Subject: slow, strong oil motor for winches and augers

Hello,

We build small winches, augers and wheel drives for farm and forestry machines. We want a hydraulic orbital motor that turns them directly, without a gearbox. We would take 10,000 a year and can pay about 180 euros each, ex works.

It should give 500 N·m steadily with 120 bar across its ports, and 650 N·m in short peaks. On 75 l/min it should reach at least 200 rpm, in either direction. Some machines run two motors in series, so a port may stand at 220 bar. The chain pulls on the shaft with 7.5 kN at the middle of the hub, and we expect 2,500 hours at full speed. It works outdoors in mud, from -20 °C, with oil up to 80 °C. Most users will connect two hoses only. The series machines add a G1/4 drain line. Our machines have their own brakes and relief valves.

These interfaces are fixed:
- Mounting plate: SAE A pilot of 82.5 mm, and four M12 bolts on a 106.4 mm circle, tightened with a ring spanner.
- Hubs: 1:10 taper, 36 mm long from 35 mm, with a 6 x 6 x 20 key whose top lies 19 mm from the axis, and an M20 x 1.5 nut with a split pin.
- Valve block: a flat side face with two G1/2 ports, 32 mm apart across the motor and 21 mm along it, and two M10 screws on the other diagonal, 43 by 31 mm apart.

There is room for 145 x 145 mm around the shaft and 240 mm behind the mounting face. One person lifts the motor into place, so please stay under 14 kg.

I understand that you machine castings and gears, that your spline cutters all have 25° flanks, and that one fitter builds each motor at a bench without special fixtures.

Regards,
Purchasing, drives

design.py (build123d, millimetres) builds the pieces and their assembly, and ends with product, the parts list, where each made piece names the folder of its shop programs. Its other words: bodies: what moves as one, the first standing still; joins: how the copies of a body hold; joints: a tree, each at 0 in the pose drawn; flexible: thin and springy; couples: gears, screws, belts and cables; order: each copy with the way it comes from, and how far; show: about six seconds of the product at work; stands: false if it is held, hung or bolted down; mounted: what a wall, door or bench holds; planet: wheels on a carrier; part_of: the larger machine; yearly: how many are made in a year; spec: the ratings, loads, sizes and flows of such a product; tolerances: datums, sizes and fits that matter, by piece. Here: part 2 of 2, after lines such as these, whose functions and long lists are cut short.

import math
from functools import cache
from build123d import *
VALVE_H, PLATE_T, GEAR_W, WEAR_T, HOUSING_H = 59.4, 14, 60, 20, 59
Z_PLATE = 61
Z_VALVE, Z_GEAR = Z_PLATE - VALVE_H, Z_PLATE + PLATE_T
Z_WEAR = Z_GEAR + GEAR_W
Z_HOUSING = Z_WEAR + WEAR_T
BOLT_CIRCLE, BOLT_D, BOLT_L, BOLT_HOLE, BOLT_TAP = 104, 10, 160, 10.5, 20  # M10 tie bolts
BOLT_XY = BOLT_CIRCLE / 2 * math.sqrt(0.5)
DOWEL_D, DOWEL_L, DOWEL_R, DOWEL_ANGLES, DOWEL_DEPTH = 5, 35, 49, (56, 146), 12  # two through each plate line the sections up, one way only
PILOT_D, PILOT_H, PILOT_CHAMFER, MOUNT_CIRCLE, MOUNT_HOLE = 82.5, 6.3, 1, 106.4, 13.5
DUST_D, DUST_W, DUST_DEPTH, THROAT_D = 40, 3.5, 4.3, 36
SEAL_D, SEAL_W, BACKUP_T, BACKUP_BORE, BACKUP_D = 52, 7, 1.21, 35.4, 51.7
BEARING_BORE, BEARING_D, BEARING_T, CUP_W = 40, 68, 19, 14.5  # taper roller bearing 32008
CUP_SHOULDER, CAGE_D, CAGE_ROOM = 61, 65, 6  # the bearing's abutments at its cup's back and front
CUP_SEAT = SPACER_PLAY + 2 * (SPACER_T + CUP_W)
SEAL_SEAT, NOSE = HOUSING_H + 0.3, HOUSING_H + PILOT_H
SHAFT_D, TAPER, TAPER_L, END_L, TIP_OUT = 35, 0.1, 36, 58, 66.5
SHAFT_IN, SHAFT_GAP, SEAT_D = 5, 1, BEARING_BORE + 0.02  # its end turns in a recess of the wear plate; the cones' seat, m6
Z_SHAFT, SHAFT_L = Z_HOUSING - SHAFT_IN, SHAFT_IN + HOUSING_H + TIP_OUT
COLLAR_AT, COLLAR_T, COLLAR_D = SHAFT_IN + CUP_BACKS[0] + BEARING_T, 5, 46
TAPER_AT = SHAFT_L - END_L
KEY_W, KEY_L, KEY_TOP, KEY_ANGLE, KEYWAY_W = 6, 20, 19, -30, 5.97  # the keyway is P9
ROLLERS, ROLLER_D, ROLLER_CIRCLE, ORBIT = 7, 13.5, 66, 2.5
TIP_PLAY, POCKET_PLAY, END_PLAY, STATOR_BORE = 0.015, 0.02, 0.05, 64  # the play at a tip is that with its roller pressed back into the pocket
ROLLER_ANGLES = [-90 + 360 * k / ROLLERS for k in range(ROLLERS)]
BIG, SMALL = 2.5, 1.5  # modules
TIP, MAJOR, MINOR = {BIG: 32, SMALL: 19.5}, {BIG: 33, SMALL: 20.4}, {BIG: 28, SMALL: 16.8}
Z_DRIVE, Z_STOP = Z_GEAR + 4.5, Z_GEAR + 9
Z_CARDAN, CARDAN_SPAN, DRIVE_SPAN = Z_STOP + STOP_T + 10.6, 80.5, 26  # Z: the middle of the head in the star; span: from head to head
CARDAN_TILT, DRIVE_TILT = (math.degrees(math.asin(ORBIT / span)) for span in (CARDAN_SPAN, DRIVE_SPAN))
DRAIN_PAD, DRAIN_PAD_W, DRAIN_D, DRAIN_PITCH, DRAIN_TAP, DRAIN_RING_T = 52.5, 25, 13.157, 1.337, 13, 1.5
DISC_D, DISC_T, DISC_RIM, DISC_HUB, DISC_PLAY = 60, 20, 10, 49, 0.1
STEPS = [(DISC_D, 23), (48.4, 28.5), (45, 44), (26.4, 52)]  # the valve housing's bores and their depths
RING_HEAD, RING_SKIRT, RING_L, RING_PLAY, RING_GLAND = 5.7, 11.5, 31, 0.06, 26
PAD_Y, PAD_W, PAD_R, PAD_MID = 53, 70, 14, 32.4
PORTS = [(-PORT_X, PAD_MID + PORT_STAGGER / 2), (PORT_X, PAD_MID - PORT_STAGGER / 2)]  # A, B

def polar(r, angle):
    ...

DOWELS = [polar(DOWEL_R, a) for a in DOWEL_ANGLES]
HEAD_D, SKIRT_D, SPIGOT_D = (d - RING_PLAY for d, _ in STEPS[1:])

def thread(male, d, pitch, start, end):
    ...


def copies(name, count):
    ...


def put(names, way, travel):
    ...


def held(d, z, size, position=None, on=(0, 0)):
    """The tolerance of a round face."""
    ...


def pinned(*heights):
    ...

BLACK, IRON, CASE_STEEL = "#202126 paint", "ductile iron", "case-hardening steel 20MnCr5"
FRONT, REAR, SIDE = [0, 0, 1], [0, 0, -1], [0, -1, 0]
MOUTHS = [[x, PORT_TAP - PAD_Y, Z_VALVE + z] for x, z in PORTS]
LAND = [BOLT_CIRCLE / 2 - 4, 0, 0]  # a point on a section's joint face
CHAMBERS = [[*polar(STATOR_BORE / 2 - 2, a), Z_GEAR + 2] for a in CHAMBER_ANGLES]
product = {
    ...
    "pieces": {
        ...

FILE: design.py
        "Bolt washer": {"bought": "ISO7089 M10", "finish": BLACK},  # the hardened class, 300 HV
        "Drain plug": {"bought": "screw plug DIN908 G1/4, steel, hexagon socket 6", "material": "mild steel S235", "finish": BLACK, "grams": 16, "threads": [thread(True, DRAIN_D, DRAIN_PITCH, (0, 0, -2), (0, 0, -12))]},
        "Sealing ring": {"bought": "flat sealing ring DIN 7603 14 x 18 x 1.5, copper", "material": "copper", "finish": BLACK},
        "Label pin": {"bought": "grooved pin 1.6 x 4, round head, steel, ISO 8746", "material": "mild steel", "finish": "zinc steel"},
    },
    "bodies": {
        "frame": ["Bearing housing-1"],
        "shaft": ["Output shaft-1", "Key-1", "Shaft washer-1", "Slotted nut-1", *copies("Bearing cone", 2), "Shim-1", "Circlip-1"],  # washer and nut are loose until a hub is fitted
        "orbit": ["Stop ring-1"],
        "star": ["Star-1"],
        "cardan": ["Cardan shaft-1"],
        "valve drive": ["Valve drive-1"],
        "disc": ["Disc valve-1"],
    },
    "joins": [
        *[[cone, "Output shaft-1", "press"] for cone in copies("Bearing cone", 2)],
        *[[seal, "Bearing housing-1", "press"] for seal in ("Shaft seal-1", "Dust seal-1")],
        *[[pin, "Valve housing-1", "press"] for pin in ("Guide pin-1", *copies("Label pin", 4))],  # the label pins grip by ridges 0.1 over their holes
        *[[dowel, seat, "press"] for dowel, seat in zip(copies("Dowel", 4), ["Bearing housing-1"] * 2 + ["Stator ring-1"] * 2)],
        ["Key-1", "Output shaft-1", "press"], ["Circlip-1", "Output shaft-1", "snap"],
    ],
    "joints": [
        {"name": "shaft", "type": "hinge", "on": "frame", "moves": "shaft", "at": [0, 0, Z_SHAFT + COLLAR_AT], "axis": FRONT},
        {"name": "orbit", "type": "hinge", "on": "frame", "moves": "orbit", "at": [0, 0, Z_STOP], "axis": FRONT},
        {"name": "star", "type": "hinge", "on": "orbit", "moves": "star", "at": [0, -ORBIT, Z_STOP], "axis": FRONT},
        {"name": "cardan", "type": "hinge", "on": "orbit", "moves": "cardan", "at": [0, -ORBIT, Z_CARDAN], "axis": [0, *polar(1, 90 - CARDAN_TILT)]},
        {"name": "valve drive", "type": "hinge", "on": "orbit", "moves": "valve drive", "at": [0, -ORBIT, Z_DRIVE], "axis": [0, *polar(1, 90 + DRIVE_TILT)]},
        {"name": "disc", "type": "hinge", "on": "frame", "moves": "disc", "at": [0, 0, Z_PLATE - DISC_RIM / 2], "axis": FRONT},
    ],
    "couples": [
        {"follows": "star", "drive": "orbit", "ratio": ROLLERS / (1 - ROLLERS), "between": ["Star-1", "Roller-1"], "planet": True},  # all seven rollers are the ring's teeth
        # The splines all drive 1 : 1; a seventh of the turning against the orbit is the turning against the frame
        {"follows": "cardan", "drive": "star", "ratio": 1, "between": ["Cardan shaft-1", "Star-1"]},
        {"follows": "shaft", "drive": "cardan", "ratio": 1 / ROLLERS, "between": ["Output shaft-1", "Cardan shaft-1"]},
        {"follows": "valve drive", "drive": "star", "ratio": 1, "between": ["Valve drive-1", "Star-1"]},
        {"follows": "disc", "drive": "valve drive", "ratio": 1 / ROLLERS, "between": ["Disc valve-1", "Valve drive-1"]},
    ],
    "order": [
        {"put": ["Bearing housing-1"]}, put(["Dowel-1", "Dowel-2"], REAR, 15),
        put("Dust seal-1", FRONT, 10), put("Back-up washer-1", REAR, 65), put("Shaft seal-1", REAR, 65),
        {"group": "shaft unit", "steps": [{"put": ["Output shaft-1"]}, put(["Bearing cone-1", "Bearing cup-1"], REAR, 55), put("Cup spacer-1", REAR, 35),
                                          put(["Bearing cone-2", "Bearing cup-2"], REAR, 30), put("Shim-1", REAR, 10), put("Circlip-1", REAR, 10)]},
        put("@shaft unit", REAR, 130), put("Bearing spacer-1", REAR, 15), put("Housing O-ring-1", REAR, 10),
        {"group": "wear plate", "steps": [{"put": ["Wear plate-1"]}, put("Face seal-1", FRONT, 15)]},
        put("@wear plate", REAR, 35), put("Section O-ring-1", REAR, 10), put("Cardan shaft-1", REAR, 65),
        {"group": "stator", "steps": [{"put": ["Stator ring-1"]}, put(["Dowel-3", "Dowel-4"], REAR, 15)]},
        put("@stator", REAR, 50), put(copies("Roller", ROLLERS), REAR, 65), put("Star-1", REAR, 65),
        put("Stop ring-1", REAR, 20), put("Valve drive-1", REAR, 20), put("Section O-ring-2", REAR, 30),
        put("Valve plate-1", REAR, 40), put(copies("Check ball", 2), REAR, 15), put("Section O-ring-3", REAR, 15), put("Disc valve-1", REAR, 20),
        {"group": "balance ring", "steps": [{"put": ["Balance ring-1"]}, put("Outer O-ring-1", REAR, 30), put("Inner O-ring-1", REAR, 10)]},
        {"group": "valve housing", "steps": [{"put": ["Valve housing-1"]}, put("Guide pin-1", FRONT, 55), put("Valve spring-1", FRONT, 55), put("@balance ring", FRONT, 55)]},
        put("@valve housing", REAR, 25), put(copies("Bolt washer", 4), REAR, 15), put(copies("Tie bolt", 4), REAR, BOLT_L + 10),
        put("Sealing ring-1", SIDE, 20), put("Drain plug-1", SIDE, 25), put(copies("Port cap", 2), SIDE, 25),
        put("Label-1", REAR, 10), put(copies("Label pin", 4), REAR, 10),
        put("Key-1", [*polar(1, KEY_ANGLE), 0], 60), put("Shaft washer-1", FRONT, 30), put("Slotted nut-1", FRONT, 15),
    ],
    "show": [{"move": {"orbit": 6 * 360}, "seconds": 4, "steady": True}, {"move": {"orbit": 3 * 360}, "seconds": 2, "steady": True}],
    "stands": False,
    "mounted": ["Bearing housing-1"],
    "part_of": "hydraulic winch, auger or wheel drive",
    "tolerances": {
        "Bearing housing": {"general": "ISO 2768-mK", "datums": [[BOLT_XY, BOLT_XY - BOLT_D, 0], [BEARING_D / 2, 0, CUP_SEAT / 2]], "features": [
            {**held(BEARING_D, CUP_SEAT / 2, "H7"), "ra": 1.6}, held(PILOT_D, HOUSING_H + PILOT_H / 2, "h8", 0.05), held(SEAL_D, SEAL_SEAT - SEAL_W / 2, "H8", 0.05),
            held(DUST_D, NOSE - DUST_DEPTH / 2, "H8"), {"at": [(BEARING_D + CAGE_D) / 4, 0, CUP_SEAT], "place": 0.05}, *pinned(DOWEL_DEPTH / 2)]},
        "Wear plate": {"datums": [LAND], "features": pinned(WEAR_T / 2)},
        "Stator ring": {"datums": [LAND, *[[*p, DOWEL_DEPTH / 2] for p in DOWELS]], "features": [
            {"at": [*LAND[:2], GEAR_W], "place": 0.005}, *pinned(DOWEL_DEPTH / 2, GEAR_W - DOWEL_DEPTH / 2),
            *[held(0, GEAR_W / 2, "JS5", 0.01, polar(ROLLER_CIRCLE / 2, a)) for a in ROLLER_ANGLES]]},
        "Valve plate": {"datums": [LAND], "features": pinned(PLATE_T / 2)},
        "Valve housing": {"datums": [[*LAND[:2], VALVE_H], [DISC_D / 2, 0, VALVE_H - DISC_RIM / 2]], "features": [
            *[held(d, VALVE_H - depth + 2, "H7", 0.03) for d, depth in STEPS], *pinned(VALVE_H - DOWEL_DEPTH / 2)]},
        "Output shaft": {"features": [held(SEAT_D, COLLAR_AT / 2, "js6"), {**held(SHAFT_D, SHAFT_IN + SEAL_SEAT - SEAL_W / 2, "h8", 0.02), "ra": 0.4}]},
        "Star": {"datums": [[MAJOR[BIG] / 2 + 4, 0, 0]], "features": [{"at": [MAJOR[BIG] / 2 + 4, 0, GEAR_W - END_PLAY], "place": 0.005}]},  # the lobes are ground to within 0.005 of their curve
        "Roller": {"datums": [[0, 0, 0]], "features": [held(ROLLER_D - POCKET_PLAY, GEAR_W / 2, "js5"), {"at": [0, 0, GEAR_W - END_PLAY], "place": 0.005}]},
        "Disc valve": {"features": [held(DISC_D - DISC_PLAY, DISC_T - DISC_RIM / 2, "h7")]},
        "Balance ring": {"features": [held(d, 2 - end, "h6", 0.01) for d, end in ((HEAD_D, RING_HEAD), (SKIRT_D, RING_SKIRT), (SPIGOT_D, RING_GLAND))]},
    },
    "spec": {
        "size": [130, 130, 284.5], "grams": 13200, "watts": 13100, "rpm": 224, "celsius": [-20, 80],
        # Of an SAE A face the flange has only the pilot and the bolt circle: holes and shaft are larger
        "mates": [["Bearing housing-1", "PCD 106.4"], ["Bearing housing-1", "SAE A pump", [0, 0, Z_HOUSING + HOUSING_H], FRONT], ["Output shaft-1", "M20x1.5"],
                  ["Output shaft-1", "taper 1:10 from 35, key 6 x 6 x 20"], ["Valve housing-1", "M10"],
                  *[["Valve housing-1", "G1/2 port", [x, -PAD_Y, Z_VALVE + z], SIDE] for x, z in PORTS], ["Wear plate-1", "G1/4 port", [0, -DRAIN_PAD, Z_WEAR + WEAR_T / 2], SIDE]],
        "work": [{"drive": "orbit", "by": "fluid", "out": "shaft", "travel": 60, "newtons": 560000, "rated": 106800}],
        # At full speed the bearings last 1300 hours under the side load, and 3400 under 7.5 kN
        "loads": [{"joint": "shaft", "newton_metres": 740}, {"on": "Output shaft-1", "newtons": 10000, "way": [1, 0, 0], "at": [0, 0, Z_SHAFT + TAPER_AT + TAPER_L / 2]},
                  *[{"in": copy, "bar": 250} for copy in ("Valve housing-1", "Stator ring-1")]],
        # A and B are never open to each other: each chamber fills from one and empties into the other
        "flows": [{"of": "mineral oil", "bar": 250, "in": MOUTHS[0], "out": CHAMBERS[4], "open": {"orbit": 0}, "shut": {"orbit": 180}, "bore": 5},
                  {"of": "mineral oil", "bar": 250, "in": CHAMBERS[2], "out": MOUTHS[1], "open": {"orbit": 0}, "shut": {"orbit": 180}, "bore": 5}],
    },
}
